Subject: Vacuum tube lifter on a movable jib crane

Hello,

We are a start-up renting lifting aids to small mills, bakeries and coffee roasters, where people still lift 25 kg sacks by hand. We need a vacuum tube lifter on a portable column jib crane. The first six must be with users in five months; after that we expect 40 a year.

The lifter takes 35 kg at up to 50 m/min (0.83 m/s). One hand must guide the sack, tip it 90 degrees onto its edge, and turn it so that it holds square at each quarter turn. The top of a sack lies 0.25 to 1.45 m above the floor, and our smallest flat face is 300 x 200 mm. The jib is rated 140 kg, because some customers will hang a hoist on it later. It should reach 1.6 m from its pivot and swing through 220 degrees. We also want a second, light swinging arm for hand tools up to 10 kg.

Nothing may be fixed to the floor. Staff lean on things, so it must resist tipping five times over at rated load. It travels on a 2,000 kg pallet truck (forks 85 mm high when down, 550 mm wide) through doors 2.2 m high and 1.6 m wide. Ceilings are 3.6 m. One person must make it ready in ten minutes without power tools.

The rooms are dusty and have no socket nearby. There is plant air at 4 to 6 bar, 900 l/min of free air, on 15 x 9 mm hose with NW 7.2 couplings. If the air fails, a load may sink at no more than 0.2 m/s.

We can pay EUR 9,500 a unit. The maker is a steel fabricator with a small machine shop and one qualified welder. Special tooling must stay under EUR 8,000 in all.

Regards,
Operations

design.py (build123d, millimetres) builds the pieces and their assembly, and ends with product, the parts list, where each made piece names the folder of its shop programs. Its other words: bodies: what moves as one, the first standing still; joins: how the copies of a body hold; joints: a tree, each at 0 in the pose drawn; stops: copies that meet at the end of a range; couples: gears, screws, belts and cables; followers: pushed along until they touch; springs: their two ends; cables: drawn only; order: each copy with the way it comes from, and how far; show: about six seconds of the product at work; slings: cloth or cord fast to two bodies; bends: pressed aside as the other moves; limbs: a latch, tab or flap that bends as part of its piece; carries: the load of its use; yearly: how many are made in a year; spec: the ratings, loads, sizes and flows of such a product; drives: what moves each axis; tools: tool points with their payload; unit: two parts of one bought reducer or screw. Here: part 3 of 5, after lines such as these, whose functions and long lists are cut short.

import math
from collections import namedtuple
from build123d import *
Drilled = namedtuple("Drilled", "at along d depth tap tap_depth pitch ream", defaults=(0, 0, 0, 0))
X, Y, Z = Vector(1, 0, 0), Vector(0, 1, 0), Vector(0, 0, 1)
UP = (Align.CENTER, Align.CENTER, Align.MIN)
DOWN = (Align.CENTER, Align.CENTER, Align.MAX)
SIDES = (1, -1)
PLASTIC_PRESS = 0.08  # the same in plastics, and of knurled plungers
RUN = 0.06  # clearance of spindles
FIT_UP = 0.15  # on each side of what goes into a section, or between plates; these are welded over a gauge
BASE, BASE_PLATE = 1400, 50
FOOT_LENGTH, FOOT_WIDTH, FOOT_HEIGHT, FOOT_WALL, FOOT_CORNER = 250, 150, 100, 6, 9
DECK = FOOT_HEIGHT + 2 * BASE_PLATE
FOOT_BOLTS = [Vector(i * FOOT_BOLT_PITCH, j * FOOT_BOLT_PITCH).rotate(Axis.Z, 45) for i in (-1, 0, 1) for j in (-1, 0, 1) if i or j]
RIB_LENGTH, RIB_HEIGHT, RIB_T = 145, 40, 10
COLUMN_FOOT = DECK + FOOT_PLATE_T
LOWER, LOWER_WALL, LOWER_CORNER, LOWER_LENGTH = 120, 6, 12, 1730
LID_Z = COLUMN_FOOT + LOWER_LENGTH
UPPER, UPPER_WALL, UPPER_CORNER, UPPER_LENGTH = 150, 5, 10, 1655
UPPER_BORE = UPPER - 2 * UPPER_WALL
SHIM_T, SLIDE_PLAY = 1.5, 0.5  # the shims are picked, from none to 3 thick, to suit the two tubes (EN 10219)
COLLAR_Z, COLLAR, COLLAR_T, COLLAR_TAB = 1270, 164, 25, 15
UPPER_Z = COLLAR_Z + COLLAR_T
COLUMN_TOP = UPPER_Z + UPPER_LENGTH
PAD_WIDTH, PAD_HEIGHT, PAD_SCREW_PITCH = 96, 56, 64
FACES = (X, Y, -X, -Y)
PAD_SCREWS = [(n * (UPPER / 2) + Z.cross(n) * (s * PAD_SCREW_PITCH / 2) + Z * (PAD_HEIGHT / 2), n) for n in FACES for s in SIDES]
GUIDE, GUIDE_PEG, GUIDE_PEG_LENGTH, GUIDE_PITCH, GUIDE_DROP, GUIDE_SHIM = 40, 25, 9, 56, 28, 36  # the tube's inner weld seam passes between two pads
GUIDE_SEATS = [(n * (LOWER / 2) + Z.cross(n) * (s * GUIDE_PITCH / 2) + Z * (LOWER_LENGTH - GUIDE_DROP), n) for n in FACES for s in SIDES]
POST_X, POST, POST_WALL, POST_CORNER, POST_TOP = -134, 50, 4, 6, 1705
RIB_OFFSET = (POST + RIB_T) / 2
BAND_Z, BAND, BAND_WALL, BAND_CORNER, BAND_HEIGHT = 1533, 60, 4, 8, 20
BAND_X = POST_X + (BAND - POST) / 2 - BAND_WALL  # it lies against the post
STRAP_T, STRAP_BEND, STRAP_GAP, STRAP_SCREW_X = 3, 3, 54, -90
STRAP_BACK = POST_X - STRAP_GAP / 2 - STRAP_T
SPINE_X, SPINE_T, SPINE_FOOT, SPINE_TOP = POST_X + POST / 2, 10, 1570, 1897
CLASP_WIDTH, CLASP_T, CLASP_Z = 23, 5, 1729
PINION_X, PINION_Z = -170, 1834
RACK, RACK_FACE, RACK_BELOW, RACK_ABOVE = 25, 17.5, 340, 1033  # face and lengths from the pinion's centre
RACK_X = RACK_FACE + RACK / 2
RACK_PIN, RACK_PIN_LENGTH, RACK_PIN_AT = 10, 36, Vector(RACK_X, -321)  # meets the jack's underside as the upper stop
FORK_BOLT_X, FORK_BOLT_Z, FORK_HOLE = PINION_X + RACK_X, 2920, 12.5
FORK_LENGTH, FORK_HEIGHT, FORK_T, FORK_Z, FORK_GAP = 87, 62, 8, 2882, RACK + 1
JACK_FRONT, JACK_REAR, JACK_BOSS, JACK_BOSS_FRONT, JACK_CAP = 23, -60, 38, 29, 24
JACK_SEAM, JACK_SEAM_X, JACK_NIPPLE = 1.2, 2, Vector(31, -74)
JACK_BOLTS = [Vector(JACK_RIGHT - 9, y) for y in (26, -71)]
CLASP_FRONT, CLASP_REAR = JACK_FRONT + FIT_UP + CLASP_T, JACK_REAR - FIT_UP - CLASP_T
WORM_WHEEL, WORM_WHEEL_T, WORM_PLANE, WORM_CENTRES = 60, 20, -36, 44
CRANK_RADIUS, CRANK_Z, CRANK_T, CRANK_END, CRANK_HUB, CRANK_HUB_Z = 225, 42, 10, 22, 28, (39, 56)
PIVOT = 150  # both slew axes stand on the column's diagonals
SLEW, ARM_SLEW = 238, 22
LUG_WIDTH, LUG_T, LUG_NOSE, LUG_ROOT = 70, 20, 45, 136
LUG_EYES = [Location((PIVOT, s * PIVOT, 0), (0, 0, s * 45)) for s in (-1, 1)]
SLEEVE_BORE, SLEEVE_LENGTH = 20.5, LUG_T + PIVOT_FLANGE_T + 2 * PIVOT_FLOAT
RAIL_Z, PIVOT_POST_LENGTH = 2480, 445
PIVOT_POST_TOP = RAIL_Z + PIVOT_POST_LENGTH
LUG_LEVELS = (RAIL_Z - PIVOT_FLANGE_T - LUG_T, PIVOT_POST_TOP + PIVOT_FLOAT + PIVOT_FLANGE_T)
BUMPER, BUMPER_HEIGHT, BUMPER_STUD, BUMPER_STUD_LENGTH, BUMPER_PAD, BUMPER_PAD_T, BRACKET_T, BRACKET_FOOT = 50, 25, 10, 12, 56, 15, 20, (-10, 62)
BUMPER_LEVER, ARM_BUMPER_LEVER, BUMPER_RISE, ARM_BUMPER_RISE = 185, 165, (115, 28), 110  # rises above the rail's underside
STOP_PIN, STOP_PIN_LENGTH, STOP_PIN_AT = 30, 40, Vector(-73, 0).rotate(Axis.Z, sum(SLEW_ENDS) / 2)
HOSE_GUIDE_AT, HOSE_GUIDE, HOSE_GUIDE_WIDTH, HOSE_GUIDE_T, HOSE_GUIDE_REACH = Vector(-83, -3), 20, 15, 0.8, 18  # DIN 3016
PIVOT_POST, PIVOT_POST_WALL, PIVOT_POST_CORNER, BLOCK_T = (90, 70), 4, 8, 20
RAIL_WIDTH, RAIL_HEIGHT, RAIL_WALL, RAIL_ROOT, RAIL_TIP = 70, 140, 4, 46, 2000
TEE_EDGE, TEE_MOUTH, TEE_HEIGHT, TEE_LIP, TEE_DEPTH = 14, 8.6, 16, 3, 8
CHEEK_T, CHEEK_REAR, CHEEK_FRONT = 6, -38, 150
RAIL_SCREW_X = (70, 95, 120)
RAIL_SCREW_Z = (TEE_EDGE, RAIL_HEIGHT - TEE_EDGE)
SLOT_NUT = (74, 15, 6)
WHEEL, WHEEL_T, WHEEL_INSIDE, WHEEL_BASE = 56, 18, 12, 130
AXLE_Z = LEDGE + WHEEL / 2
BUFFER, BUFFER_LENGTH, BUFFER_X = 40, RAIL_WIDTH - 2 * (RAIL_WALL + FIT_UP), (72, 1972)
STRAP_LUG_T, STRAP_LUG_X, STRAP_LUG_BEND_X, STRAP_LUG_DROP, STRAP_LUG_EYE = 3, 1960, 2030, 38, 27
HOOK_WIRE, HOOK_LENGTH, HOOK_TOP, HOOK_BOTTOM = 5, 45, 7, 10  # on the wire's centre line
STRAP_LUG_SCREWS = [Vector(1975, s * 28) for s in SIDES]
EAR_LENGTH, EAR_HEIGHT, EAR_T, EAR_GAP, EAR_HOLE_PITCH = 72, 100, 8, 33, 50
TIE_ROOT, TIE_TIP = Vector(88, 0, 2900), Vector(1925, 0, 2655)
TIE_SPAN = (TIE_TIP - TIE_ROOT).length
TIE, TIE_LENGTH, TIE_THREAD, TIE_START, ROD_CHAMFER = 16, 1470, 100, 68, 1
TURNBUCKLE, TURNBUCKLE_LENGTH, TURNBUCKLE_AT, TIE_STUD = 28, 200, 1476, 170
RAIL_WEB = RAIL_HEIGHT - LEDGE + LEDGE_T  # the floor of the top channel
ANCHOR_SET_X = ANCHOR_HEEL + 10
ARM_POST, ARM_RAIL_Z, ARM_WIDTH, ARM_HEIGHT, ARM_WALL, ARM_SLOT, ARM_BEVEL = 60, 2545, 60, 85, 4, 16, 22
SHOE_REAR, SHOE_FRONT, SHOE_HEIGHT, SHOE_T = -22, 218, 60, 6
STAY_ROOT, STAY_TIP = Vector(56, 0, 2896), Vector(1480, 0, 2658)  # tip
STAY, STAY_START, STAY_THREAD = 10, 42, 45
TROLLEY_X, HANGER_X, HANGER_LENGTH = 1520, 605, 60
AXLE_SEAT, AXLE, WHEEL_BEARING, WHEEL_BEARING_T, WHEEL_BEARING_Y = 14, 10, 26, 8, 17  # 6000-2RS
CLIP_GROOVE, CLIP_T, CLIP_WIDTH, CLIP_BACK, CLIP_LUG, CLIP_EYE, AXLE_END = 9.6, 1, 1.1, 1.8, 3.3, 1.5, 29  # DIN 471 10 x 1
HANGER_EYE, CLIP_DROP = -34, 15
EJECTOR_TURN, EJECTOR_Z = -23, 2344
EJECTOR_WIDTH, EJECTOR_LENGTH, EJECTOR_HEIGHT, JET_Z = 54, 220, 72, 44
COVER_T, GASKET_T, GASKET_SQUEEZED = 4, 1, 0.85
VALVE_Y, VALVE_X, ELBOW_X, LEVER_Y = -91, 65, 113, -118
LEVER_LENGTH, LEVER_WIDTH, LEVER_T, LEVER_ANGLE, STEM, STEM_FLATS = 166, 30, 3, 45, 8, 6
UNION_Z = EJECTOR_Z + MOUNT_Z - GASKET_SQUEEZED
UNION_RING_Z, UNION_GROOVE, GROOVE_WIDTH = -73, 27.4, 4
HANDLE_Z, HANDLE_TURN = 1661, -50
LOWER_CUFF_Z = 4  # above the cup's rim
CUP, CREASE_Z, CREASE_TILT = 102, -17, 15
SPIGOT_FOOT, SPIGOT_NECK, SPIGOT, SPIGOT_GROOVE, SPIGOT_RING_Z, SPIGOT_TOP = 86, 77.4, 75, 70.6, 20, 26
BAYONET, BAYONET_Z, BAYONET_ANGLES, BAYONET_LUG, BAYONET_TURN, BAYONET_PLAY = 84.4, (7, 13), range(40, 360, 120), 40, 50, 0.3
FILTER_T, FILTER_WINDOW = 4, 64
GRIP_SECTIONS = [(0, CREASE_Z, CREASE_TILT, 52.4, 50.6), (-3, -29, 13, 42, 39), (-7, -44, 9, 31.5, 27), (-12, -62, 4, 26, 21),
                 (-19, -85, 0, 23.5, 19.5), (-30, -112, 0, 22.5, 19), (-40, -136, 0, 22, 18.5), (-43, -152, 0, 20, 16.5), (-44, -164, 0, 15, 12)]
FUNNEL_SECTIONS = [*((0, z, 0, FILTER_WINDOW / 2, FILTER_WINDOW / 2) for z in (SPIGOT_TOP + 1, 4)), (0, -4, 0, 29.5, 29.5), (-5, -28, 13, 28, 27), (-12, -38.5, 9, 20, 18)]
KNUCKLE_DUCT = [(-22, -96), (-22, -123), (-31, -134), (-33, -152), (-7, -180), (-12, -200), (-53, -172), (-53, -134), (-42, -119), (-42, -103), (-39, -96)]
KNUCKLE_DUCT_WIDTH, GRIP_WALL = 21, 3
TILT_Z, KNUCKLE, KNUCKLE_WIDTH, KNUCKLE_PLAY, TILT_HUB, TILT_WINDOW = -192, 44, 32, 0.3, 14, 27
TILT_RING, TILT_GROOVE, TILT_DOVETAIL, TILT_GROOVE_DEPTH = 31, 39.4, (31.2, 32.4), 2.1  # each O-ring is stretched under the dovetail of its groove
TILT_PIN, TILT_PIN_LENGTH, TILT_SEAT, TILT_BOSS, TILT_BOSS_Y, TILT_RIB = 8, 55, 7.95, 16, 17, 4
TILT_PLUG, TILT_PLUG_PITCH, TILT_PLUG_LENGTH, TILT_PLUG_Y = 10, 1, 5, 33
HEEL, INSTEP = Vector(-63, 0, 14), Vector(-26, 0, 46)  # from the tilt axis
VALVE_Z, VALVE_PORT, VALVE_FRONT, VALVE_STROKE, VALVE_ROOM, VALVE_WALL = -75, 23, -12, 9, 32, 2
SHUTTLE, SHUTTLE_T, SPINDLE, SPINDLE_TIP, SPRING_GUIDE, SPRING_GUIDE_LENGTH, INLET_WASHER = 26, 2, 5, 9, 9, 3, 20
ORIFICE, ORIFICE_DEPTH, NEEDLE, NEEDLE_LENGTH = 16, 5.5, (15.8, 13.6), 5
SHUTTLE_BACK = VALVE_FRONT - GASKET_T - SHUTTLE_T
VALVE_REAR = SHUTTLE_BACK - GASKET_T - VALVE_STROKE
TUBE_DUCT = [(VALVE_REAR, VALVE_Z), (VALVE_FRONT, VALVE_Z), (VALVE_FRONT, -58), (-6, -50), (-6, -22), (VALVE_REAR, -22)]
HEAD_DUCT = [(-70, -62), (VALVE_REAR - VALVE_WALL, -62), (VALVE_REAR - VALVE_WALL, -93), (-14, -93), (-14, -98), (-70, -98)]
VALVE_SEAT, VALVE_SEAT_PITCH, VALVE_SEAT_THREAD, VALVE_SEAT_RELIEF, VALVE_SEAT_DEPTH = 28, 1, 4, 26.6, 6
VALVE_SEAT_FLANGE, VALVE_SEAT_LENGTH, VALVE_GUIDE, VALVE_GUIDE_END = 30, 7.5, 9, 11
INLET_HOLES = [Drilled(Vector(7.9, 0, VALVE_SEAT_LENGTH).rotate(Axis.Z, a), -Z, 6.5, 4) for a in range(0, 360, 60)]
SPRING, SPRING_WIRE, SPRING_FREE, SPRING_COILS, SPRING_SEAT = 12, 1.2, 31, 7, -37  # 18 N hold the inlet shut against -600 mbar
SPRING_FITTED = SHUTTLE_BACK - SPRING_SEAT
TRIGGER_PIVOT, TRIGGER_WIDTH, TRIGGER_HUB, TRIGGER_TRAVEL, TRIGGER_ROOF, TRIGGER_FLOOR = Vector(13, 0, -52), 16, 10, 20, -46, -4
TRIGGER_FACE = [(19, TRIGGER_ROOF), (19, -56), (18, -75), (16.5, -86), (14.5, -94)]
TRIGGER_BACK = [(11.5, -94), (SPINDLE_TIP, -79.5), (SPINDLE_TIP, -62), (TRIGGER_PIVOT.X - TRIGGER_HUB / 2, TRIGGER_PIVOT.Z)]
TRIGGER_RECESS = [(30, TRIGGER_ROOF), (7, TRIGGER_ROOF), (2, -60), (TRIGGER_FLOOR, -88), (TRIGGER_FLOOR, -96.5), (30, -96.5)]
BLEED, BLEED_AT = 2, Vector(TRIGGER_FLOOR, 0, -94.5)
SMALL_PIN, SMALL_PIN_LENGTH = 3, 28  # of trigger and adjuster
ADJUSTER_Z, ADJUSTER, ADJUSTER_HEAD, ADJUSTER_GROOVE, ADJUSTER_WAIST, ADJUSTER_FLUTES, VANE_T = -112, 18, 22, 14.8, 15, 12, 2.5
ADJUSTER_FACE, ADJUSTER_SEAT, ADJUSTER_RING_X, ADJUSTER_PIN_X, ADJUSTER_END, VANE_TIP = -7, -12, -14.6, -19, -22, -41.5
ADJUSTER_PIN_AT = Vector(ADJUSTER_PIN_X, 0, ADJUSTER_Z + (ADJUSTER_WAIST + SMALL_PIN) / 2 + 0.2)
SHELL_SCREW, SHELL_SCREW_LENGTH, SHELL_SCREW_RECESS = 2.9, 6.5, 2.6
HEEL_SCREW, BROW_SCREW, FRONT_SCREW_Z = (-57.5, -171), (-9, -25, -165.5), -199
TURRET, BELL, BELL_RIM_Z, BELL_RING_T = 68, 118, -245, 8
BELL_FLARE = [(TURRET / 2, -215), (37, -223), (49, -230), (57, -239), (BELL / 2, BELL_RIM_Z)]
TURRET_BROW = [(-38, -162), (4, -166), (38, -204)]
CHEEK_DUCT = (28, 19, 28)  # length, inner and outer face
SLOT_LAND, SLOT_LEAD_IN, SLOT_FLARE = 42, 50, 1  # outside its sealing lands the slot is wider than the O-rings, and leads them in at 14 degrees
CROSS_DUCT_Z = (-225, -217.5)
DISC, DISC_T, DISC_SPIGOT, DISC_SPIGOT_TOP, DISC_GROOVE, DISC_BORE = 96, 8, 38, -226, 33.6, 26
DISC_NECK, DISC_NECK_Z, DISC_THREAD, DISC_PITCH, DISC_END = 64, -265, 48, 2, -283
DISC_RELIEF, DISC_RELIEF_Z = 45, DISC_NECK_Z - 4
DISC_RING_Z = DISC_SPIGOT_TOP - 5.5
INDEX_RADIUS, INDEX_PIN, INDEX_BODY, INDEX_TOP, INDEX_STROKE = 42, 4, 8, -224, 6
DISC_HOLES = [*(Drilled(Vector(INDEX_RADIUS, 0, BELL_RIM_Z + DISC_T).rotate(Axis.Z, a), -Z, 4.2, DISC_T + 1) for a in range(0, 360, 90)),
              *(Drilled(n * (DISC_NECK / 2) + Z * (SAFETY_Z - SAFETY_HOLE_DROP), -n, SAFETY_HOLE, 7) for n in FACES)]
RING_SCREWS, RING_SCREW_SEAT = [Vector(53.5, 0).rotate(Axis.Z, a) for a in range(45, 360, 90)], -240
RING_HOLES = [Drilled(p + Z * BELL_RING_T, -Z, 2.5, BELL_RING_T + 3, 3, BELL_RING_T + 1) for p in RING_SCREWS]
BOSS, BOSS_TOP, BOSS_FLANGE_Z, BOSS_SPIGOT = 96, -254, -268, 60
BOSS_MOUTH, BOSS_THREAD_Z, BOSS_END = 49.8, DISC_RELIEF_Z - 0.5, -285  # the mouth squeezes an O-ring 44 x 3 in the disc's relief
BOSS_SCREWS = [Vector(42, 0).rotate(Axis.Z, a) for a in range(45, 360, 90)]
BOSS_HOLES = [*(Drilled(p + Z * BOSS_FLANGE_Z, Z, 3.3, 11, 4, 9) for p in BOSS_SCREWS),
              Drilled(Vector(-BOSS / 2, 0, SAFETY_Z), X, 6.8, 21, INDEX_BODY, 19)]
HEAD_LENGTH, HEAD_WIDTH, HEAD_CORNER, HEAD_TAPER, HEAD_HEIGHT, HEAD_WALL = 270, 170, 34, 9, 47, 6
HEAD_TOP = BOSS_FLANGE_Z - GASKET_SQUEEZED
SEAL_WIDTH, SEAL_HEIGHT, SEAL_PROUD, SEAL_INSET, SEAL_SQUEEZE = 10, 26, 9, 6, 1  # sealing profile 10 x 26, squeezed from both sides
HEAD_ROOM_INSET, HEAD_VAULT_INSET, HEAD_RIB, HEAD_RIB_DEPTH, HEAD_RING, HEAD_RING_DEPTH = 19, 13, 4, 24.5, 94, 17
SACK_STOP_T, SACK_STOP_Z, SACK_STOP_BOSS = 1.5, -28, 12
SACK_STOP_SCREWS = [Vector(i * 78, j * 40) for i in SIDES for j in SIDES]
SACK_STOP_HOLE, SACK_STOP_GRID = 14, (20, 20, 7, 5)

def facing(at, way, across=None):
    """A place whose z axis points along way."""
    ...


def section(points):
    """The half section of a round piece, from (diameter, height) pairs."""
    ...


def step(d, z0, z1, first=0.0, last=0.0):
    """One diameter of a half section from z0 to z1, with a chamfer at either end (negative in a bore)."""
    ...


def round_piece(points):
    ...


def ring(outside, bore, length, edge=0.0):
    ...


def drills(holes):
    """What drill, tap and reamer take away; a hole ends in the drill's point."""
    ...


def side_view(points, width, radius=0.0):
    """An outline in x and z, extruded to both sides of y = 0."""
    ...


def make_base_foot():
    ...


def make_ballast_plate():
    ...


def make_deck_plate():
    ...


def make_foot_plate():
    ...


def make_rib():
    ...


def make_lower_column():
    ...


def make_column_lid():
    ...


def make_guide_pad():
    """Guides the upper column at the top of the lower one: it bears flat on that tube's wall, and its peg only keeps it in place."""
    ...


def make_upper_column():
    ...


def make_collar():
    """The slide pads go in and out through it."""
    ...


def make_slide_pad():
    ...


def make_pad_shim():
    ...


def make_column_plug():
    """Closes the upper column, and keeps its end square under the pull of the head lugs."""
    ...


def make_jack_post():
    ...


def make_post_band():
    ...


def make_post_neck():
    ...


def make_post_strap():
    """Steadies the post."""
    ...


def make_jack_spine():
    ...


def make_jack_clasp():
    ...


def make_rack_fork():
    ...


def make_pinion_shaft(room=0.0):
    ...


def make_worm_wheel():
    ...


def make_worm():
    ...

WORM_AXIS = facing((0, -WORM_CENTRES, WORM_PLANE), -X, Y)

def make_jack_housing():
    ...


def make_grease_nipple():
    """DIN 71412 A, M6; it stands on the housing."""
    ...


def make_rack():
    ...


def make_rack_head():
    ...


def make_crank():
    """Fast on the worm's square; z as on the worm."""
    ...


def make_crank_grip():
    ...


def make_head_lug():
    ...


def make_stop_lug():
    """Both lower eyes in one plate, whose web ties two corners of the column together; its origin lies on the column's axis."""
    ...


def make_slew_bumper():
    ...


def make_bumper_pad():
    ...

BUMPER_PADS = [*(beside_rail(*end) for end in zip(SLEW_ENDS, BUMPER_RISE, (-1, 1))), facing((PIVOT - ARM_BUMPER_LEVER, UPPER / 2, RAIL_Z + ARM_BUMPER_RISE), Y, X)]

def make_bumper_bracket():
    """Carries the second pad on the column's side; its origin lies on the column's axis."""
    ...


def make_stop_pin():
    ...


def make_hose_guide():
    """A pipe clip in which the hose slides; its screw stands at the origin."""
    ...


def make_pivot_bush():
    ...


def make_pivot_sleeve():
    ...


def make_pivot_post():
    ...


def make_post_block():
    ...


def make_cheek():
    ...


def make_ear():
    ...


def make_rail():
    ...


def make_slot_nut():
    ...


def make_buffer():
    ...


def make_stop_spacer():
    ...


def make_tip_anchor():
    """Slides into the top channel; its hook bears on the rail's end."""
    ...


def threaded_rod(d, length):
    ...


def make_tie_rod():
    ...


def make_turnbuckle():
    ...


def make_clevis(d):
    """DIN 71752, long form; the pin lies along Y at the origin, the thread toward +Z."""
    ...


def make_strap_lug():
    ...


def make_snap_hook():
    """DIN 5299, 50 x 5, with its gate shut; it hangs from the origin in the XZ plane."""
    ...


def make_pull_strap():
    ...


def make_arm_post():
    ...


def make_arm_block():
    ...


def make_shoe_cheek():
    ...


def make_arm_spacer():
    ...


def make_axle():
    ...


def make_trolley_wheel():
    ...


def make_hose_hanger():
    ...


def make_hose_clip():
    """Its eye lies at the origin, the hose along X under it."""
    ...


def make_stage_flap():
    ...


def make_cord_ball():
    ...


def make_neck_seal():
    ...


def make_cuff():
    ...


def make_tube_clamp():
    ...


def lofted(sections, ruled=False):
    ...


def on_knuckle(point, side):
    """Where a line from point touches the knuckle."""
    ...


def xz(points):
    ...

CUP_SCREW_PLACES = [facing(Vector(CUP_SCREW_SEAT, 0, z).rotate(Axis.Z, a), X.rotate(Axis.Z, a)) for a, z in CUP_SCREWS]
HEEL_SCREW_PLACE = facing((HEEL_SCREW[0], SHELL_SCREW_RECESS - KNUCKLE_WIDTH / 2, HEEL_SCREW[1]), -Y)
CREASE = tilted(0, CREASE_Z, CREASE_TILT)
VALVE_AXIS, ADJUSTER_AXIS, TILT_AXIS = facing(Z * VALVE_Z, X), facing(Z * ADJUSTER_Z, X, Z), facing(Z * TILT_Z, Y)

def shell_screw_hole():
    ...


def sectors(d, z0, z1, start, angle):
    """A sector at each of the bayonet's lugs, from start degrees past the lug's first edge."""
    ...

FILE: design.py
def make_grip():
    with BuildPart() as spigot:
        low = SPIGOT_RING_Z - GROOVE_WIDTH / 2
        revolve(section([(0, -40), *step(SPIGOT_FOOT, -40, -BAYONET_PLAY, 0, 0.5), *step(SPIGOT_NECK, -BAYONET_PLAY, BAYONET_Z[1]), *step(SPIGOT, BAYONET_Z[1], low),
                         *step(SPIGOT_GROOVE, low, low + GROOVE_WIDTH), *step(SPIGOT, low + GROOVE_WIDTH, SPIGOT_TOP, 0, 1), (0, SPIGOT_TOP)]), Axis.Z)
        split(bisect_by=CREASE.offset(-2))
        add(sectors(BAYONET, *BAYONET_Z, 0, BAYONET_LUG))
    with BuildPart() as foot:
        add(side_view(xz([HEEL + Z * 30, HEEL, on_knuckle(HEEL, -1), on_knuckle(INSTEP, 1), INSTEP]), KNUCKLE_WIDTH))
        fillet(foot.edges().filter_by(Axis.Y).group_by(Axis.X)[0].sort_by(Axis.Z)[0], 14)
        with Locations(TILT_AXIS):
            Cylinder(KNUCKLE / 2 - 0.02, KNUCKLE_WIDTH)
    with BuildPart() as hollow:
        add(lofted([(x, z, tilt, a - GRIP_WALL, b - GRIP_WALL) for x, z, tilt, a, b in GRIP_SECTIONS[3:6]], ruled=True))
        add(side_view(HEAD_DUCT, CUP), mode=Mode.INTERSECT)
        with Locations(VALVE_AXIS * Pos(0, 0, SPRING_SEAT + 1.5)):  # leaves a boss for the spring
            Cylinder(SPRING / 2 + 1.6, 10, align=DOWN, mode=Mode.SUBTRACT)
    with BuildPart() as part:
        add(lofted(GRIP_SECTIONS))
        add(spigot.part)
        add(foot.part)
        add(lofted(FUNNEL_SECTIONS, ruled=True), mode=Mode.SUBTRACT)
        add(hollow.part, mode=Mode.SUBTRACT)
        add(side_view(KNUCKLE_DUCT, KNUCKLE_DUCT_WIDTH, 1.5), mode=Mode.SUBTRACT)
        add(side_view(TRIGGER_RECESS, TRIGGER_WIDTH + 0.8), mode=Mode.SUBTRACT)
        with Locations(ADJUSTER_AXIS * Pos(0, 0, ADJUSTER_SEAT)):
            add(round_piece([(0, 20), *step(ADJUSTER_HEAD + 1, 20, 0), *step(ADJUSTER, 0, ADJUSTER_END - ADJUSTER_SEAT - 1, -0.6), (0, ADJUSTER_END - ADJUSTER_SEAT - 1)]), mode=Mode.SUBTRACT)
        with Locations(facing(BLEED_AT, X)):  # frees the head once the port is shut, and lets the load sink if the air fails
            Cylinder(BLEED / 2, 12, align=DOWN, mode=Mode.SUBTRACT)
        with Locations(VALVE_AXIS * Pos(0, 0, SPRING_SEAT)):
            Cylinder(SPRING / 2 + 0.4, 5, align=UP, mode=Mode.SUBTRACT)
        with Locations(VALVE_AXIS * Pos(0, 0, VALVE_REAR)):
            Cylinder(VALVE_PORT / 2, VALVE_WALL + 1, align=DOWN, mode=Mode.SUBTRACT)
            Cylinder(VALVE_ROOM / 2, VALVE_FRONT - VALVE_REAR, align=UP, mode=Mode.SUBTRACT)
        add(side_view(TUBE_DUCT, VALVE_ROOM), mode=Mode.SUBTRACT)
        with Locations(VALVE_AXIS * Pos(0, 0, VALVE_FRONT)):
            Cylinder((VALVE_SEAT - VALVE_SEAT_PITCH) / 2, VALVE_SEAT_DEPTH, align=UP, mode=Mode.SUBTRACT)  # the thread's core
            with Locations(Z * VALVE_SEAT_DEPTH):
                Cylinder(VALVE_SEAT_FLANGE / 2 + 0.3, 30, align=UP, mode=Mode.SUBTRACT)
        with Locations(facing(TRIGGER_PIVOT, Y), facing(ADJUSTER_PIN_AT, Y)):
            Cylinder(SMALL_PIN / 2, 60, mode=Mode.SUBTRACT)
        with Locations(TILT_AXIS):  # the air leaves the knuckle sideways, round a hub on three spokes
            Cylinder(TILT_WINDOW / 2, KNUCKLE_WIDTH, mode=Mode.SUBTRACT)
            Cylinder(TILT_HUB / 2, KNUCKLE_WIDTH)
        for angle in (15, 115, 275):
            with Locations(facing(Z * TILT_Z, X.rotate(Axis.Y, -angle), Y)):
                Box(KNUCKLE_WIDTH, 3.5, TILT_WINDOW / 2 + 1, align=UP)
        with Locations(TILT_AXIS):
            Cylinder(TILT_PIN / 2 + 0.05, KNUCKLE_WIDTH, mode=Mode.SUBTRACT)
        with Locations(*[facing((0, s * KNUCKLE_WIDTH / 2, TILT_Z), Y * -s) for s in SIDES]):
            add(round_piece([*step(TILT_GROOVE, 0, TILT_GROOVE_DEPTH), (TILT_DOVETAIL[0], TILT_GROOVE_DEPTH), (TILT_DOVETAIL[1], 0)]), mode=Mode.SUBTRACT)
        with Locations(*CUP_SCREW_PLACES):
            Cylinder(1.4, 15.5, align=DOWN, mode=Mode.SUBTRACT)
        add(HEEL_SCREW_PLACE * shell_screw_hole(), mode=Mode.SUBTRACT)
    return part.part


def make_trigger():
    """At rest its upper corner lies on the roof of its recess."""
    crown = (TRIGGER_PIVOT.X, TRIGGER_PIVOT.Z + TRIGGER_HUB / 2)
    with BuildPart() as part:
        with BuildSketch(Plane.XZ):
            with BuildLine():
                Spline(*TRIGGER_FACE)
                Polyline(TRIGGER_FACE[-1], *TRIGGER_BACK)
                RadiusArc(TRIGGER_BACK[-1], crown, TRIGGER_HUB / 2)
                Line(crown, TRIGGER_FACE[0])
            make_face()
            with Locations((TRIGGER_PIVOT.X, TRIGGER_PIVOT.Z)):
                Circle(SMALL_PIN / 2 + 0.15, mode=Mode.SUBTRACT)
        extrude(amount=TRIGGER_WIDTH / 2, both=True)
    return part.part


def make_hover_adjuster():
    """Its O-ring keeps the setting, and a cross pin keeps it in; the slot in its head lies as the vane does."""
    journal, waist, groove = ADJUSTER - 0.3, SMALL_PIN / 2 + 0.2, 1.3
    with BuildPart() as part:
        revolve(section([(0, VANE_TIP), *step(journal, VANE_TIP, ADJUSTER_PIN_X - waist, 0.7), *step(ADJUSTER_WAIST, ADJUSTER_PIN_X - waist, ADJUSTER_PIN_X + waist),
                         *step(journal, ADJUSTER_PIN_X + waist, ADJUSTER_RING_X - groove), *step(ADJUSTER_GROOVE, ADJUSTER_RING_X - groove, ADJUSTER_RING_X + groove),
                         *step(journal, ADJUSTER_RING_X + groove, ADJUSTER_SEAT), *step(ADJUSTER_HEAD, ADJUSTER_SEAT, ADJUSTER_FACE, 0, 1), (0, ADJUSTER_FACE)]), Axis.Z)
        with Locations(*[(0, s * (VANE_T + ADJUSTER) / 2, ADJUSTER_END) for s in SIDES]):
            Box(2 * ADJUSTER, ADJUSTER, ADJUSTER_END - VANE_TIP, align=DOWN, mode=Mode.SUBTRACT)
        with Locations(Z * ADJUSTER_FACE):
            Box(ADJUSTER - 4, 2, 2, align=DOWN, mode=Mode.SUBTRACT)
            with PolarLocations(ADJUSTER_HEAD / 2 + 0.5, ADJUSTER_FLUTES):
                Cylinder(1.5, ADJUSTER_FACE - ADJUSTER_SEAT, align=DOWN, mode=Mode.SUBTRACT)
    return part.part


def valve_seat_blank():
    return round_piece([*step(VALVE_SEAT, 0, VALVE_SEAT_THREAD, 0.6), *step(VALVE_SEAT_RELIEF, VALVE_SEAT_THREAD, VALVE_SEAT_DEPTH), *step(VALVE_SEAT_FLANGE, VALVE_SEAT_DEPTH, VALVE_SEAT_LENGTH, 0, 0.3),
                        *step(VALVE_GUIDE, VALVE_SEAT_LENGTH, VALVE_GUIDE_END, 0, 0.5), *step(SPINDLE, VALVE_GUIDE_END, ORIFICE_DEPTH), *step(ORIFICE, ORIFICE_DEPTH, 0)])


def make_valve_seat():
    """Six holes feed its orifice; a pin spanner turns it by them."""
    with BuildPart() as part:
        add(valve_seat_blank())
        add(drills(INLET_HOLES), mode=Mode.SUBTRACT)
    return part.part


def make_valve_spindle():
    """At rest its disc shuts the inlet; part way in, its needle meters air into the tube and the handle sinks; right in, it parts the head from the tube."""
    front, tail, nose = SHUTTLE_BACK + SHUTTLE_T, SHUTTLE_BACK - SPRING_GUIDE_LENGTH, VALVE_FRONT + NEEDLE_LENGTH
    return round_piece([(0, tail), *step(SPRING_GUIDE, tail, SHUTTLE_BACK, 0.5), *step(SHUTTLE, SHUTTLE_BACK, front, 0.3, 0.3), *step(NEEDLE[0], front, VALVE_FRONT), (NEEDLE[1], nose),
                        *step(SPINDLE - RUN, nose, SPINDLE_TIP, 0, 1.5), (0, SPINDLE_TIP)])


def make_inlet_washer():
    return ring(INLET_WASHER, NEEDLE[0], GASKET_T)


def make_port_washer():
    return ring(SHUTTLE, SPRING + 1, GASKET_T)


def make_valve_spring():
    return ring(SPRING, SPRING - 2 * SPRING_WIRE, SPRING_FITTED)


# ================================================================ bell, connection disc and suction head
TILT_HOLES = [Drilled(Vector(0, TURRET / 2, TILT_Z), -Y, TILT_PIN - 0.2, (TURRET + TILT_PIN_LENGTH) / 2 + 1, ream=TILT_SEAT),  # blind: the pin lies between its floor and a screw plug
              Drilled(Vector(0, TURRET / 2, TILT_Z), -Y, TILT_PLUG - TILT_PLUG_PITCH, 9, TILT_PLUG, 7.5, TILT_PLUG_PITCH)]
BELL_HOLES = [*TILT_HOLES, Drilled(Vector(0, INDEX_RADIUS, INDEX_TOP), -Z, 7.8, 15, ream=INDEX_BODY)]
BROW_SCREW_PLACES = [Pos(BROW_SCREW), facing((TURRET / 2 - SHELL_SCREW_RECESS, 0, FRONT_SCREW_Z), X)]
SLOT, SLOT_FLOOR = KNUCKLE_WIDTH + 2 * KNUCKLE_PLAY, KNUCKLE / 2 + 0.5


def tilt_slot():
    """The knuckle's room in the bell; its two ends are the stops of the tilt joint."""
    heel, instep, mouth = on_knuckle(HEEL, -1), on_knuckle(INSTEP, 1).rotate(Axis.Y, 90), SLOT + 2 * SLOT_FLARE
    half = [(200, mouth / 2), (SLOT_LEAD_IN, mouth / 2), (SLOT_LAND, SLOT / 2), (TILT_WINDOW + 1.5, SLOT / 2), (TILT_WINDOW - 1, TILT_BOSS_Y), (0, TILT_BOSS_Y)]
    with BuildPart() as part:
        add(side_view(xz([HEEL, heel, instep, INSTEP.rotate(Axis.Y, 90), Vector(46, 0, 60), Vector(-63, 0, 60)]), mouth + 2))
        with Locations(TILT_AXIS):
            Cylinder(SLOT_FLOOR, mouth + 2)
        add(TILT_AXIS * round_piece(half + [(d, -y) for d, y in half[::-1]]), mode=Mode.INTERSECT)
    return part.part


def make_bell():
    with BuildPart() as part:
        with Locations(Z * BELL_FLARE[0][1]):
            Cylinder(TURRET / 2, TURRET, align=UP)
        with BuildSketch(Plane.XZ):
            with BuildLine():
                ThreePointArc(*TURRET_BROW)
                Polyline(TURRET_BROW[-1], (TURRET_BROW[-1][0], -140), (TURRET_BROW[0][0], -140), TURRET_BROW[0])
            make_face()
        extrude(amount=TURRET, both=True, mode=Mode.SUBTRACT)
        fillet(part.faces().sort_by(Axis.Z)[-1].edges(), 3)
        with BuildSketch(Plane.XZ):
            with BuildLine():
                Spline(*BELL_FLARE, tangents=((0, -1), (0, -1)))
                Polyline(BELL_FLARE[-1], (0, BELL_RIM_Z), (0, BELL_FLARE[0][1]), BELL_FLARE[0])
            make_face()
        revolve(axis=Axis.Z)
        with Locations((0, INDEX_RADIUS, INDEX_TOP)):
            Cylinder(7.5, 12, align=DOWN)
            Cylinder(6.6, 12, align=UP, mode=Mode.SUBTRACT)
        with Locations(TILT_AXIS):
            Cylinder(TILT_WINDOW / 2 - 0.5, 2 * CHEEK_DUCT[2], mode=Mode.SUBTRACT)
        length, inner, outer = CHEEK_DUCT
        with Locations(*[(0, s * (inner + outer) / 2, CROSS_DUCT_Z[0]) for s in SIDES]):
            Box(length, outer - inner, TILT_Z - CROSS_DUCT_Z[0], align=UP, mode=Mode.SUBTRACT)
        with Locations(TILT_AXIS):  # the pin's bosses, each with a rib above it
            Cylinder(TILT_BOSS / 2, 2 * outer)
        with Locations(Z * TILT_Z):
            Box(TILT_RIB, 2 * outer, TILT_WINDOW / 2, align=UP)
        add(tilt_slot(), mode=Mode.SUBTRACT)
        add(drills([h._replace(tap=0) for h in TILT_HOLES]), mode=Mode.SUBTRACT)  # with the thread's core
        add([place * shell_screw_hole() for place in BROW_SCREW_PLACES], mode=Mode.SUBTRACT)
        with Locations(Z * CROSS_DUCT_Z[0]):
            Box(length, 2 * outer, CROSS_DUCT_Z[1] - CROSS_DUCT_Z[0], align=UP, mode=Mode.SUBTRACT)
        roof = BELL_RIM_Z + DISC_T + 0.3
        revolve(section([(0, BELL_RIM_Z), *step(DISC + 0.8, BELL_RIM_Z, roof), *step(DISC_SPIGOT + 0.4, roof, CROSS_DUCT_Z[0] + 0.5, -1), (0, CROSS_DUCT_Z[0] + 0.5)]), Axis.Z, mode=Mode.SUBTRACT)
        with Locations((0, INDEX_RADIUS, INDEX_TOP)):
            Cylinder(INDEX_BODY / 2, 30, align=DOWN, mode=Mode.SUBTRACT)
        with Locations(*[p + Z * RING_SCREW_SEAT for p in RING_SCREWS]):
            Cylinder(3.1, 15, align=UP, mode=Mode.SUBTRACT)
            Cylinder(1.7, 15, align=DOWN, mode=Mode.SUBTRACT)
    return part.part


def make_tilt_pin():
    """ISO 8735, with its drawing thread at the plug's end."""
    return round_piece([(0, 0), *step(TILT_PIN, 0, TILT_PIN_LENGTH, 0.8, 0.4), *step(5, TILT_PIN_LENGTH, TILT_PIN_LENGTH - 8), (0, TILT_PIN_LENGTH - 8)])


def bell_ring_blank():
    return round_piece([*step(BELL, 0, BELL_RING_T, 2), *step(DISC_NECK + 0.3, BELL_RING_T, 0, -0.5, -0.5)])


def make_bell_ring():
    with BuildPart() as part:
        add(bell_ring_blank())
        add(drills(RING_HOLES), mode=Mode.SUBTRACT)
    return part.part


def disc_blank():
    low, top = DISC_RING_Z - GROOVE_WIDTH / 2, BELL_RIM_Z + DISC_T
    return round_piece([*step(DISC_THREAD, DISC_END, DISC_RELIEF_Z, 1.5), *step(DISC_RELIEF, DISC_RELIEF_Z, DISC_NECK_Z), *step(DISC_NECK, DISC_NECK_Z, BELL_RIM_Z, 0.5), *step(DISC, BELL_RIM_Z, top, 0.5, 0.5),
                        *step(DISC_SPIGOT, top, low), *step(DISC_GROOVE, low, low + GROOVE_WIDTH), *step(DISC_SPIGOT, low + GROOVE_WIDTH, DISC_SPIGOT_TOP, 0, 0.7), *step(DISC_BORE, DISC_SPIGOT_TOP, DISC_END)])


def make_connection_disc():
    with BuildPart() as part:
        add(disc_blank())
        add(drills(DISC_HOLES), mode=Mode.SUBTRACT)
    return part.part


def make_snap_bolt_body():
    return round_piece([*step(INDEX_BODY + PLASTIC_PRESS, -12, 0, 0.5), *step(12, 0, 7, 0, 0.5), *step(INDEX_PIN + 0.06, 7, -12)])


def make_snap_bolt_pin():
    return round_piece([(0, -18), *step(INDEX_PIN, -18, 7, 0.6), (8, 7), (8, 13), *step(14, 17, 21, 0, 1), (0, 21)])


def make_safety_lever_body():
    """A spring plunger, along Z from the rim of the head's boss."""
    return round_piece([*step(INDEX_BODY, -15, 0, 0.5), *step(10, 0, 12), *step(INDEX_PIN + 0.06, 12, -15)])


def make_safety_lever():
    """The plunger's pin, which keeps the head from unscrewing; its lever points along +X."""
    with BuildPart() as part:
        revolve(section([(0, -21), *step(INDEX_PIN, -21, 12, 0.5), *step(10, 12, 18, 0, 0.5), (0, 18)]), Axis.Z)
        with Locations(facing(Z * 15.5, X)):
            Cylinder(2, 24, align=UP)
        with Locations((24, 0, 15.5)):
            Sphere(3.5)
    return part.part


def boss_blank():
    return round_piece([*step(BOSS_SPIGOT, BOSS_END, BOSS_FLANGE_Z, 1), *step(BOSS, BOSS_FLANGE_Z, BOSS_TOP, 0, 0.7), *step(DISC_NECK + 0.4, BOSS_TOP, DISC_NECK_Z, -0.5),
                        *step(BOSS_MOUTH, DISC_NECK_Z, BOSS_THREAD_Z, -0.6), *step(DISC_THREAD, BOSS_THREAD_Z, BOSS_END)])


def make_head_boss():
    with BuildPart() as part:
        add(boss_blank())
        add(drills(BOSS_HOLES), mode=Mode.SUBTRACT)
    return part.part

def make_boss_gasket():
    with BuildPart() as part:
        add(ring(BOSS, BOSS_SPIGOT + 0.5, GASKET_T))
        with Locations(*BOSS_SCREWS):
            Cylinder(2.25, 4 * GASKET_T, mode=Mode.SUBTRACT)
    return part.part


def head_outline(inset, z):
    with BuildSketch(Plane.XY.offset(z)) as sketch:
        RectangleRounded(HEAD_LENGTH - 2 * inset, HEAD_WIDTH - 2 * inset, HEAD_CORNER - inset)
    return sketch.sketch


def make_suction_head():
    with BuildPart() as part:
        loft([head_outline(HEAD_TAPER, 0).face(), head_outline(0, -HEAD_HEIGHT).face()], ruled=True)
        fillet(part.faces().sort_by(Axis.Z)[-1].edges(), 6)
        extrude(head_outline(HEAD_ROOM_INSET, -HEAD_WALL), -HEAD_HEIGHT, mode=Mode.SUBTRACT)
        extrude(head_outline(HEAD_VAULT_INSET, -HEAD_WALL), HEAD_WALL - HEAD_RIB_DEPTH + 2, mode=Mode.SUBTRACT)
        groove = head_outline(SEAL_INSET + SEAL_SQUEEZE, -HEAD_HEIGHT) - head_outline(SEAL_INSET + SEAL_WIDTH - SEAL_SQUEEZE, -HEAD_HEIGHT)
        extrude(groove, SEAL_HEIGHT - SEAL_PROUD, dir=Z, mode=Mode.SUBTRACT)
        with BuildSketch(Plane.XY.offset(-HEAD_WALL)):
            for p in (*SACK_STOP_SCREWS[:2], X, Y):
                Rectangle(HEAD_LENGTH, HEAD_RIB, rotation=math.degrees(math.atan2(p.Y, p.X)))
            Circle(HEAD_RING / 2 + 1, mode=Mode.SUBTRACT)
            RectangleRounded(HEAD_LENGTH - 2 * HEAD_VAULT_INSET + 2, HEAD_WIDTH - 2 * HEAD_VAULT_INSET + 2, HEAD_CORNER - HEAD_VAULT_INSET, mode=Mode.INTERSECT)
        extrude(amount=HEAD_WALL - HEAD_RIB_DEPTH)
        with Locations(Z * -HEAD_RING_DEPTH):
            add(ring(HEAD_RING + 2 * HEAD_RIB, HEAD_RING, HEAD_RING_DEPTH - HEAD_WALL))
        with Locations(*[p + Z * SACK_STOP_Z for p in SACK_STOP_SCREWS]):
            Cylinder(SACK_STOP_BOSS / 2, -SACK_STOP_Z - HEAD_WALL, align=UP)
            Cylinder(1.4, 14, align=UP, mode=Mode.SUBTRACT)
        Cylinder(BOSS_SPIGOT / 2 + 0.25, 4 * HEAD_WALL, mode=Mode.SUBTRACT)
        with Locations(*BOSS_SCREWS):
            Cylinder(2.25, 4 * HEAD_WALL, mode=Mode.SUBTRACT)
    return part.part


def make_head_seal():
    with BuildPart() as part:
        extrude(head_outline(SEAL_INSET, 0) - head_outline(SEAL_INSET + SEAL_WIDTH, 0), SEAL_HEIGHT, dir=Z)
        fillet(part.faces().sort_by(Axis.Z)[0].edges(), 3)
    return part.part


def make_head_filter():
    with BuildPart() as part:
        extrude(head_outline(HEAD_ROOM_INSET + 0.5, 0), FILTER_T)
        with Locations(*SACK_STOP_SCREWS):
            Cylinder(SACK_STOP_BOSS / 2 + 0.25, 4 * FILTER_T, mode=Mode.SUBTRACT)
    return part.part


def make_sack_stop():
    with BuildPart() as part:
        extrude(head_outline(HEAD_ROOM_INSET + 1, 0), SACK_STOP_T)
        with GridLocations(*SACK_STOP_GRID):
            Cylinder(SACK_STOP_HOLE / 2, 4 * SACK_STOP_T, mode=Mode.SUBTRACT)
        with Locations(*SACK_STOP_SCREWS):
            Cylinder(2, 4 * SACK_STOP_T, mode=Mode.SUBTRACT)
    return part.part


# ================================================================ standard parts
HEXAGON = {6: (10, 4, 5.2), 8: (13, 5.3, 6.8), 10: (16, 6.4, 8.4), 12: (18, 7.5, 10.8), 16: (24, 10, 14.8), 20: (30, 12.5, 18)}  # across flats, head, nut
SOCKET = {3: (5.5, 2.5), 4: (7, 3), 8: (13, 6)}  # head, key
BUTTON = {3: (5.7, 1.65, 2), 4: (7.6, 2.2, 2.5), 5: (9.5, 2.75, 3), 8: (14, 4.4, 5), 10: (17.5, 5.5, 6)}  # head, height, key
WASHER = {16: (17, 30, 3), 20: (21, 37, 3)}
WIDE_WASHER = (18, 6.4, 1.6)  # DIN 9021 M6


def shank(d, length):
    return [(0, -length), *step(d, -length, 0, min(0.6, 0.12 * d))]


def hexagon(flats, height):
    with BuildPart() as part:
        with BuildSketch():
            RegularPolygon(flats / 2, 6, major_radius=False)
        extrude(amount=height)
        revolve(section([(0, 0), *step(1.16 * flats, 0, height, 0.08 * flats, 0.08 * flats), (0, height)]), Axis.Z, mode=Mode.INTERSECT)
    return part.part


def make_hex_bolt(d, length):
    with BuildPart() as part:
        add(hexagon(*HEXAGON[d][:2]))
        revolve(section([*shank(d, length), (0, 0)]), Axis.Z)
    return part.part


def socket_screw(points, key, depth):
    with BuildPart() as part:
        revolve(section(points), Axis.Z)
        with BuildSketch(Plane.XY.offset(points[-1][1])):
            RegularPolygon(key / 2, 6, major_radius=False)
        extrude(amount=-depth, mode=Mode.SUBTRACT)
    return part.part


def make_cap_screw(d, length):
    return socket_screw([*shank(d, length), *step(SOCKET[d][0], 0, d, 0, 0.1 * d), (0, d)], SOCKET[d][1], 0.55 * d)


def make_button_screw(d, length):
    head, height, key = BUTTON[d]
    return socket_screw([*shank(d, length), (head, 0), (head, 0.15 * height), (0.9 * head, 0.4 * height), (0.5 * head, height), (0, height)], key, 0.6 * height)


def make_set_screw(d, length):
    return socket_screw([*shank(d, length), (0, 0)], d / 2, 0.6 * d)


def make_tapping_screw(d, length):
    return round_piece([(0, -length), (0.2 * d, -length), (d, 0.8 * d - length), (d, 0), (1.9 * d, 0), (1.9 * d, 0.48 * d), (1.3 * d, 0.83 * d), (0, 0.83 * d)])


def make_nut(d, thin=False, lock=False):
    flats, _, height = HEXAGON[d]
    with BuildPart() as part:
        add(hexagon(flats, d / 2 if thin else height))
        if lock:
            revolve(section([(0, height), (0.94 * flats, height), (0.8 * flats, height + 0.3 * d), (0, height + 0.3 * d)]), Axis.Z)
        Cylinder(d / 2, 4 * d, mode=Mode.SUBTRACT)
    return part.part


def make_washer(d):
    bore, outside, thickness = WASHER[d]
    return ring(outside, bore, thickness)


def make_dowel(d, length):
    return ring(d, 0, length, 0.1 * d)


def make_o_ring(bore, cord):
    with BuildPart() as part:
        Torus((bore + cord) / 2, cord / 2)
    return part.part


def make_circlip():
    """DIN 471; pliers put it on along the axle."""
    eye = (CLIP_GROOVE + CLIP_LUG) / 2
    with BuildPart() as part:
        with BuildSketch():
            with Locations((-0.4, 0)):
                Circle(CLIP_GROOVE / 2 + CLIP_BACK - 0.4)
            with PolarLocations(eye - 0.2, 2, -17, 68):
                Circle(CLIP_LUG / 2)
                Circle(CLIP_EYE / 2, mode=Mode.SUBTRACT)
            Circle(CLIP_GROOVE / 2, mode=Mode.SUBTRACT)
            Rectangle(CLIP_GROOVE, 0.8, align=(Align.MIN, Align.CENTER), mode=Mode.SUBTRACT)
        extrude(amount=CLIP_T)
    return part.part


def make_insert(d, length):
    return round_piece([*step(d + 1, -length, 0), *step(d, 0, -length)])


# ================================================================ places
JACK = facing((PINION_X, 0, PINION_Z), -Y, X)
WORM_AT = JACK * WORM_AXIS
CRANK = WORM_AT * Rot(0, 0, 180)
LUGS = [eye * Pos(0, 0, z) for eye in LUG_EYES for z in LUG_LEVELS]
HOSE_GUIDE_PLACE = LUGS[0] * Location(HOSE_GUIDE_AT, (0, 0, 45))
PIVOTS = [facing((PIVOT, s * PIVOT, z), way) for s in (-1, 1) for z, way in ((RAIL_Z, -Z), (PIVOT_POST_TOP, Z))]
BUSHES = [facing((PIVOT, s * PIVOT, z), way) for s in (-1, 1) for z, way in ((LUG_LEVELS[0] + LUG_T, Z), (LUG_LEVELS[1], -Z))]
JIB = Location((PIVOT, -PIVOT, 0), (0, 0, SLEW))
RAIL = JIB * Pos(0, 0, RAIL_Z)
TIE_LINE = JIB * facing(TIE_ROOT, TIE_TIP - TIE_ROOT, Y) * Rot(0, 0, 90)
ARM = Location((PIVOT, PIVOT, 0), (0, 0, ARM_SLEW))
ARM_RAIL = ARM * Pos(0, 0, ARM_RAIL_Z)
STAY_LINE = ARM * facing(STAY_ROOT, STAY_TIP - STAY_ROOT, Y) * Rot(0, 0, 90)
TROLLEY = RAIL * Pos(TROLLEY_X, 0, 0)
WHEELS = [TROLLEY * facing((i * WHEEL_BASE / 2, 0, AXLE_Z), Y * j, Z) for i in SIDES for j in SIDES]
HANGER = RAIL * Pos(HANGER_X, 0, 0)
HANGER_HOOK = HANGER * Location((0, 0, HANGER_EYE - 1.7), (0, 0, 90))
HOSE_CLIP = HANGER * Pos(0, 0, HANGER_EYE - 1.7 - HOOK_LENGTH - 0.8)
STRAP_HOOK = RAIL * Pos(STRAP_LUG_BEND_X + STRAP_LUG_T / 2, 0, -STRAP_LUG_EYE - 3.1)
PLUMB = JIB * Location((TROLLEY_X, 0, 0), (0, 0, EJECTOR_TURN))
EJECTOR = PLUMB * Pos(0, 0, EJECTOR_Z)
STEM_AXIS = EJECTOR * facing((VALVE_X, VALVE_Y, JET_Z), -Y, X) * Rot(0, 0, LEVER_ANGLE)
UNION_AT = PLUMB * Pos(0, 0, UNION_Z)
HANDLE = Location((PLUMB.position.X, PLUMB.position.Y, HANDLE_Z), (0, 0, HANDLE_TURN))
HEAD = HANDLE * Pos(0, 0, HEAD_TOP)
LOWER_CUFF = HANDLE * Pos(0, 0, LOWER_CUFF_Z)


def cross(frame, x, y, z):
    """A screw, nut or plate that stands on the side y of a frame."""
    return frame * facing((x, y, z), Y * math.copysign(1, y), X)


def upright(frame, y, z=0.0):
    """A flat piece whose outline lies in x and z; its thickness runs from y toward -y."""
    return frame * facing((0, y, z), -Y, X)


if __name__ == "__main__":
    rib, pad, head_lug, pivot_bush, pivot_sleeve = make_rib(), make_slide_pad(), make_head_lug(), make_pivot_bush(), make_pivot_sleeve()
    foot, clasp, fork, cheek, ear = make_base_foot(), make_jack_clasp(), make_rack_fork(), make_cheek(), make_ear()
    guide_pad, guide_shim, pad_shim, bumper, bumper_pad = make_guide_pad(), ring(GUIDE_SHIM, GUIDE_PEG + 0.1, SHIM_T), make_pad_shim(), make_slew_bumper(), make_bumper_pad()
    post_block, arm_block, slot_nut, buffer, shoe_cheek = make_post_block(), make_arm_block(), make_slot_nut(), make_buffer(), make_shoe_cheek()
    axle, wheel, flap, neck_seal, cuff = make_axle(), make_trolley_wheel(), make_stage_flap(), make_neck_seal(), make_cuff()
    clevis, stay_clevis, hook, ball, clamp = make_clevis(TIE), make_clevis(STAY), make_snap_hook(), make_cord_ball(), make_tube_clamp()
    foot_bolt, pivot_bolt, jack_bolt, pad_screw = make_hex_bolt(16, 45), make_hex_bolt(20, 50), make_hex_bolt(8, 110), make_hex_bolt(8, 12)
    rail_screw, boss_screw, ring_screw = make_cap_screw(8, 16), make_cap_screw(4, 14), make_cap_screw(3, 12)
    cover_screw, flap_screw, lug_screw = make_button_screw(4, 10), make_button_screw(3, 6), make_button_screw(5, 10)
    shoe_screw, arm_stop, anchor_screw, stay_bolt = make_button_screw(8, 85), make_button_screw(8, 75), make_cap_screw(8, 20), make_hex_bolt(10, 35)
    tapping, shell_screw, small_pin, knuckle_ring = make_tapping_screw(3.5, 13), make_tapping_screw(SHELL_SCREW, SHELL_SCREW_LENGTH), make_dowel(SMALL_PIN, SMALL_PIN_LENGTH), make_o_ring(TILT_RING, 3)
    nut_8, nut_16, lock_8, lock_10, lock_16, thin_10 = make_nut(8), make_nut(16), make_nut(8, lock=True), make_nut(10, lock=True), make_nut(16, lock=True), make_nut(10, thin=True)
    washer_16, washer_20, clip, screw_6 = make_washer(16), make_washer(20), make_circlip(), make_hex_bolt(6, 12)
    inner_ring, outer_ring = ring(15.1, AXLE, WHEEL_BEARING_T), ring(WHEEL_BEARING, 15.2, WHEEL_BEARING_T, 0.3)
    pad_insert, stop_spacer, arm_spacer = make_insert(8, 6), make_stop_spacer(), make_arm_spacer()
    shoe_face, cheek_face, stem_seat = ARM_WIDTH / 2 + FIT_UP + SHOE_T, RAIL_WIDTH / 2 + FIT_UP + CHEEK_T, VALVE_Y - LEVER_Y - LEVER_T / 2
    assembly = Compound(children=[
        Pos(0, 0, FOOT_HEIGHT) * make_ballast_plate(),  # Ballast plate-1
        Pos(0, 0, FOOT_HEIGHT + BASE_PLATE) * make_deck_plate(),  # Deck plate-1
        *[facing((i * (BASE / 2 - 3), j * ((BASE - FOOT_WIDTH) / 2 - 3), FOOT_HEIGHT / 2), X * -i, Y) * foot for i in SIDES for j in SIDES],  # Base foot
        Pos(0, 0, DECK) * make_foot_plate(),  # Foot plate-1
        *[Pos(p + Z * COLUMN_FOOT) * foot_bolt for p in FOOT_BOLTS],  # Foot bolt
        *[Rot(0, 0, a) * upright(Pos(LOWER / 2, 0, 0), s * RIB_OFFSET + RIB_T / 2, COLUMN_FOOT) * rib for a in range(0, 360, 90) for s in SIDES],  # Rib
        Pos(0, 0, COLUMN_FOOT) * make_lower_column(),  # Lower column-1
        Pos(0, 0, LID_Z) * make_column_lid(),  # Column lid-1
        *[facing(p + Z * COLUMN_FOOT, n) * guide_shim for p, n in GUIDE_SEATS],  # Guide shim
        *[facing(p + Z * COLUMN_FOOT + n * SHIM_T, n) * guide_pad for p, n in GUIDE_SEATS],  # Guide pad
        Pos(POST_X, 0, COLUMN_FOOT) * make_jack_post(),  # Jack post-1
        Pos(BAND_X, 0, BAND_Z) * make_post_band(),  # Post band-1
        Pos(POST_X, 0, POST_TOP) * make_post_neck(),  # Post neck-1
        facing((SPINE_X, 0, 0), X, Y) * make_jack_spine(),  # Jack spine-1
        *[JACK * Pos(0, 0, z) * clasp for z in (CLASP_FRONT - CLASP_T, CLASP_REAR)],  # Jack clasp
        JACK * make_jack_housing(),  # Jack housing-1
        JACK * Pos(JACK_NIPPLE + Z * JACK_FRONT) * make_grease_nipple(),  # Grease nipple-1
        *[JACK * Pos(p + Z * CLASP_FRONT) * jack_bolt for p in JACK_BOLTS],  # Jack bolt
        *[JACK * facing(p + Z * CLASP_REAR, -Z, Y) * lock_8 for p in JACK_BOLTS],  # Jack nut
        JACK * make_pinion_shaft(),  # Pinion shaft-1
        JACK * Pos(0, 0, WORM_PLANE - WORM_WHEEL_T / 2) * make_worm_wheel(),  # Worm wheel-1
        WORM_AT * make_worm(),  # Worm-1
        CRANK * make_crank(),  # Crank-1
        WORM_AT * Pos(0, 0, CRANK_HUB_Z[1]) * ring(*WIDE_WASHER),  # Crank washer-1
        WORM_AT * Pos(0, 0, CRANK_HUB_Z[1] + WIDE_WASHER[2]) * screw_6,  # Crank screw-1
        CRANK * Pos(CRANK_RADIUS, 0, CRANK_Z + CRANK_T + 0.3) * make_crank_grip(),  # Crank grip-1
        JACK * make_rack(),  # Rack-1
        JACK * Pos(RACK_X, RACK_ABOVE) * make_rack_head(),  # Rack head-1
        JACK * Pos(RACK_PIN_AT - Z * (RACK_PIN_LENGTH / 2)) * make_dowel(RACK_PIN, RACK_PIN_LENGTH),  # Rack pin-1
        Pos(0, 0, UPPER_Z) * make_upper_column(),  # Upper column-1
        Pos(0, 0, COLLAR_Z) * make_collar(),  # Collar-1
        Pos(0, 0, COLUMN_TOP) * make_column_plug(),  # Column plug-1
        *[facing(n * (LOWER / 2 + SLIDE_PLAY) + Z * (UPPER_Z + PAD_HEIGHT / 2), n, Z.cross(n)) * pad for n in FACES],  # Slide pad
        *[facing(n * (UPPER_BORE / 2 - SHIM_T) + Z * (UPPER_Z + PAD_HEIGHT / 2), n, Z.cross(n)) * pad_shim for n in FACES],  # Pad shim
        *[facing(p + Z * UPPER_Z - n * (UPPER_WALL + SHIM_T), n) * pad_insert for p, n in PAD_SCREWS],  # Pad insert
        *[facing(p + Z * UPPER_Z, n) * pad_screw for p, n in PAD_SCREWS],  # Pad screw
        Pos(STRAP_BACK, 0, COLLAR_Z) * make_post_strap(),  # Post strap-1
        *[cross(Pos(), STRAP_SCREW_X, s * (STRAP_GAP / 2 + STRAP_T), COLLAR_Z + COLLAR_T / 2) * screw_6 for s in SIDES],  # Strap screw
        *[upright(Pos(-UPPER / 2, 0, 0), y, FORK_Z) * fork for y in (FORK_GAP / 2 + FORK_T, -FORK_GAP / 2)],  # Rack fork
        cross(Pos(), FORK_BOLT_X, -FORK_GAP / 2 - FORK_T, FORK_BOLT_Z) * make_hex_bolt(12, 60),  # Fork bolt-1
        cross(Pos(), FORK_BOLT_X, FORK_GAP / 2 + FORK_T, FORK_BOLT_Z) * make_nut(12, lock=True),  # Fork nut-1
        Pos(0, 0, LUG_LEVELS[0]) * make_stop_lug(),  # Stop lug-1
        *[place * head_lug for place in LUGS[1::2]],  # Head lug
        Pos(STOP_PIN_AT + Vector(PIVOT, -PIVOT, LUG_LEVELS[0] + LUG_T)) * make_stop_pin(),  # Stop pin-1
        Pos(0, 0, RAIL_Z + BUMPER_RISE[1] - BRACKET_T / 2) * make_bumper_bracket(),  # Bumper bracket-1
        *[place * bumper_pad for place in BUMPER_PADS],  # Bumper pad
        *[place * Pos(0, 0, BUMPER_PAD_T) * bumper for place in BUMPER_PADS],  # Slew bumper
        HOSE_GUIDE_PLACE * make_hose_guide(),  # Hose guide-1
        HOSE_GUIDE_PLACE * facing(Z * (-2 * HOSE_GUIDE_T), -Z) * screw_6,  # Hose guide screw-1
        *[place * pivot_bush for place in BUSHES],  # Pivot bush
        *[place * pivot_sleeve for place in PIVOTS],  # Pivot sleeve
        *[place * Pos(0, 0, SLEEVE_LENGTH) * washer_20 for place in PIVOTS],  # Pivot washer
        *[place * Pos(0, 0, SLEEVE_LENGTH + WASHER[20][2]) * pivot_bolt for place in PIVOTS],  # Pivot bolt
        RAIL * make_pivot_post(),  # Pivot post-1
        *[JIB * Pos(0, 0, z) * post_block for z in (RAIL_Z, PIVOT_POST_TOP - BLOCK_T)],  # Post block
        *[upright(RAIL, y) * cheek for y in (cheek_face, CHEEK_T - cheek_face)],  # Cheek
        *[upright(JIB, y, PIVOT_POST_TOP) * ear for y in (EAR_GAP / 2 + EAR_T, -EAR_GAP / 2)],  # Ear
        RAIL * make_rail(),  # Rail-1
        *[cross(RAIL, RAIL_SCREW_X[1], s * (RAIL_WIDTH / 2 - TEE_LIP - SLOT_NUT[2]), z) * slot_nut for s in SIDES for z in RAIL_SCREW_Z],  # Slot nut
        *[cross(RAIL, x, s * cheek_face, z) * rail_screw for s in SIDES for z in RAIL_SCREW_Z for x in RAIL_SCREW_X],  # Rail screw
        *[RAIL * facing((x, -BUFFER_LENGTH / 2, AXLE_Z), Y) * buffer for x in BUFFER_X],  # Buffer
        *[RAIL * facing((x, -BUFFER_LENGTH / 2, AXLE_Z), Y) * stop_spacer for x in BUFFER_X],  # Stop spacer
        cross(RAIL, BUFFER_X[0], cheek_face, AXLE_Z) * make_button_screw(10, 100),  # Root stop bolt-1
        cross(RAIL, BUFFER_X[1], RAIL_WIDTH / 2, AXLE_Z) * make_button_screw(10, 85),  # Tip stop bolt-1
        *[cross(RAIL, x, -y, AXLE_Z) * lock_10 for x, y in zip(BUFFER_X, (cheek_face, RAIL_WIDTH / 2))],  # Stop nut
        RAIL * make_tip_anchor(),  # Tip anchor-1
        RAIL * Pos(ANCHOR_SET_X, 0, RAIL_WEB + 16) * make_set_screw(8, 16),  # Anchor set screw-1
        TIE_LINE * clevis,  # Tie clevis-1
        TIE_LINE * Pos(0, 0, TIE_SPAN) * Rot(0, 180, 0) * clevis,  # Tip clevis-1
        TIE_LINE * Pos(0, 0, TIE_START) * make_tie_rod(),  # Tie rod-1
        TIE_LINE * Pos(0, 0, TURNBUCKLE_AT) * make_turnbuckle(),  # Turnbuckle-1
        TIE_LINE * Pos(0, 0, TIE_SPAN - TIE_START - TIE_STUD) * threaded_rod(TIE, TIE_STUD),  # Tie stud-1
        *[TIE_LINE * Pos(0, 0, z) * nut_16 for z in (6 * TIE, TURNBUCKLE_AT - HEXAGON[16][2])],  # Tie nut
        *[TIE_LINE * Pos(0, 0, z) * nut_16 for z in (TURNBUCKLE_AT + TURNBUCKLE_LENGTH, TIE_SPAN - 6 * TIE - HEXAGON[16][2])],  # Stud nut
        cross(JIB, TIE_ROOT.X, EAR_GAP / 2 + EAR_T, TIE_ROOT.Z) * make_hex_bolt(16, 75),  # Ear bolt-1
        cross(JIB, TIE_TIP.X, TIE, TIE_TIP.Z) * make_hex_bolt(16, 55),  # Anchor bolt-1
        *[cross(JIB, p.X, -y, p.Z) * lock_16 for p, y in ((TIE_ROOT, EAR_GAP / 2 + EAR_T), (TIE_TIP, TIE))],  # Clevis nut
        RAIL * make_strap_lug(),  # Strap lug-1
        *[RAIL * facing(p - Z * STRAP_LUG_T, -Z) * lug_screw for p in STRAP_LUG_SCREWS],  # Lug screw
        *[place * hook for place in (STRAP_HOOK, HANGER_HOOK)],  # Snap hook
        STRAP_HOOK * Pos(0, 0, -HOOK_LENGTH - 0.1) * make_pull_strap(),  # Pull strap-1
        HANGER * make_hose_hanger(),  # Hose hanger-1
        HOSE_CLIP * make_hose_clip(),  # Hose clip-1
        ARM * Pos(0, 0, RAIL_Z) * make_arm_post(),  # Arm post-1
        *[ARM * Pos(0, 0, z) * arm_block for z in (RAIL_Z, PIVOT_POST_TOP - BLOCK_T)],  # Arm block
        *[upright(ARM_RAIL, y) * shoe_cheek for y in (shoe_face, SHOE_T - shoe_face)],  # Shoe cheek
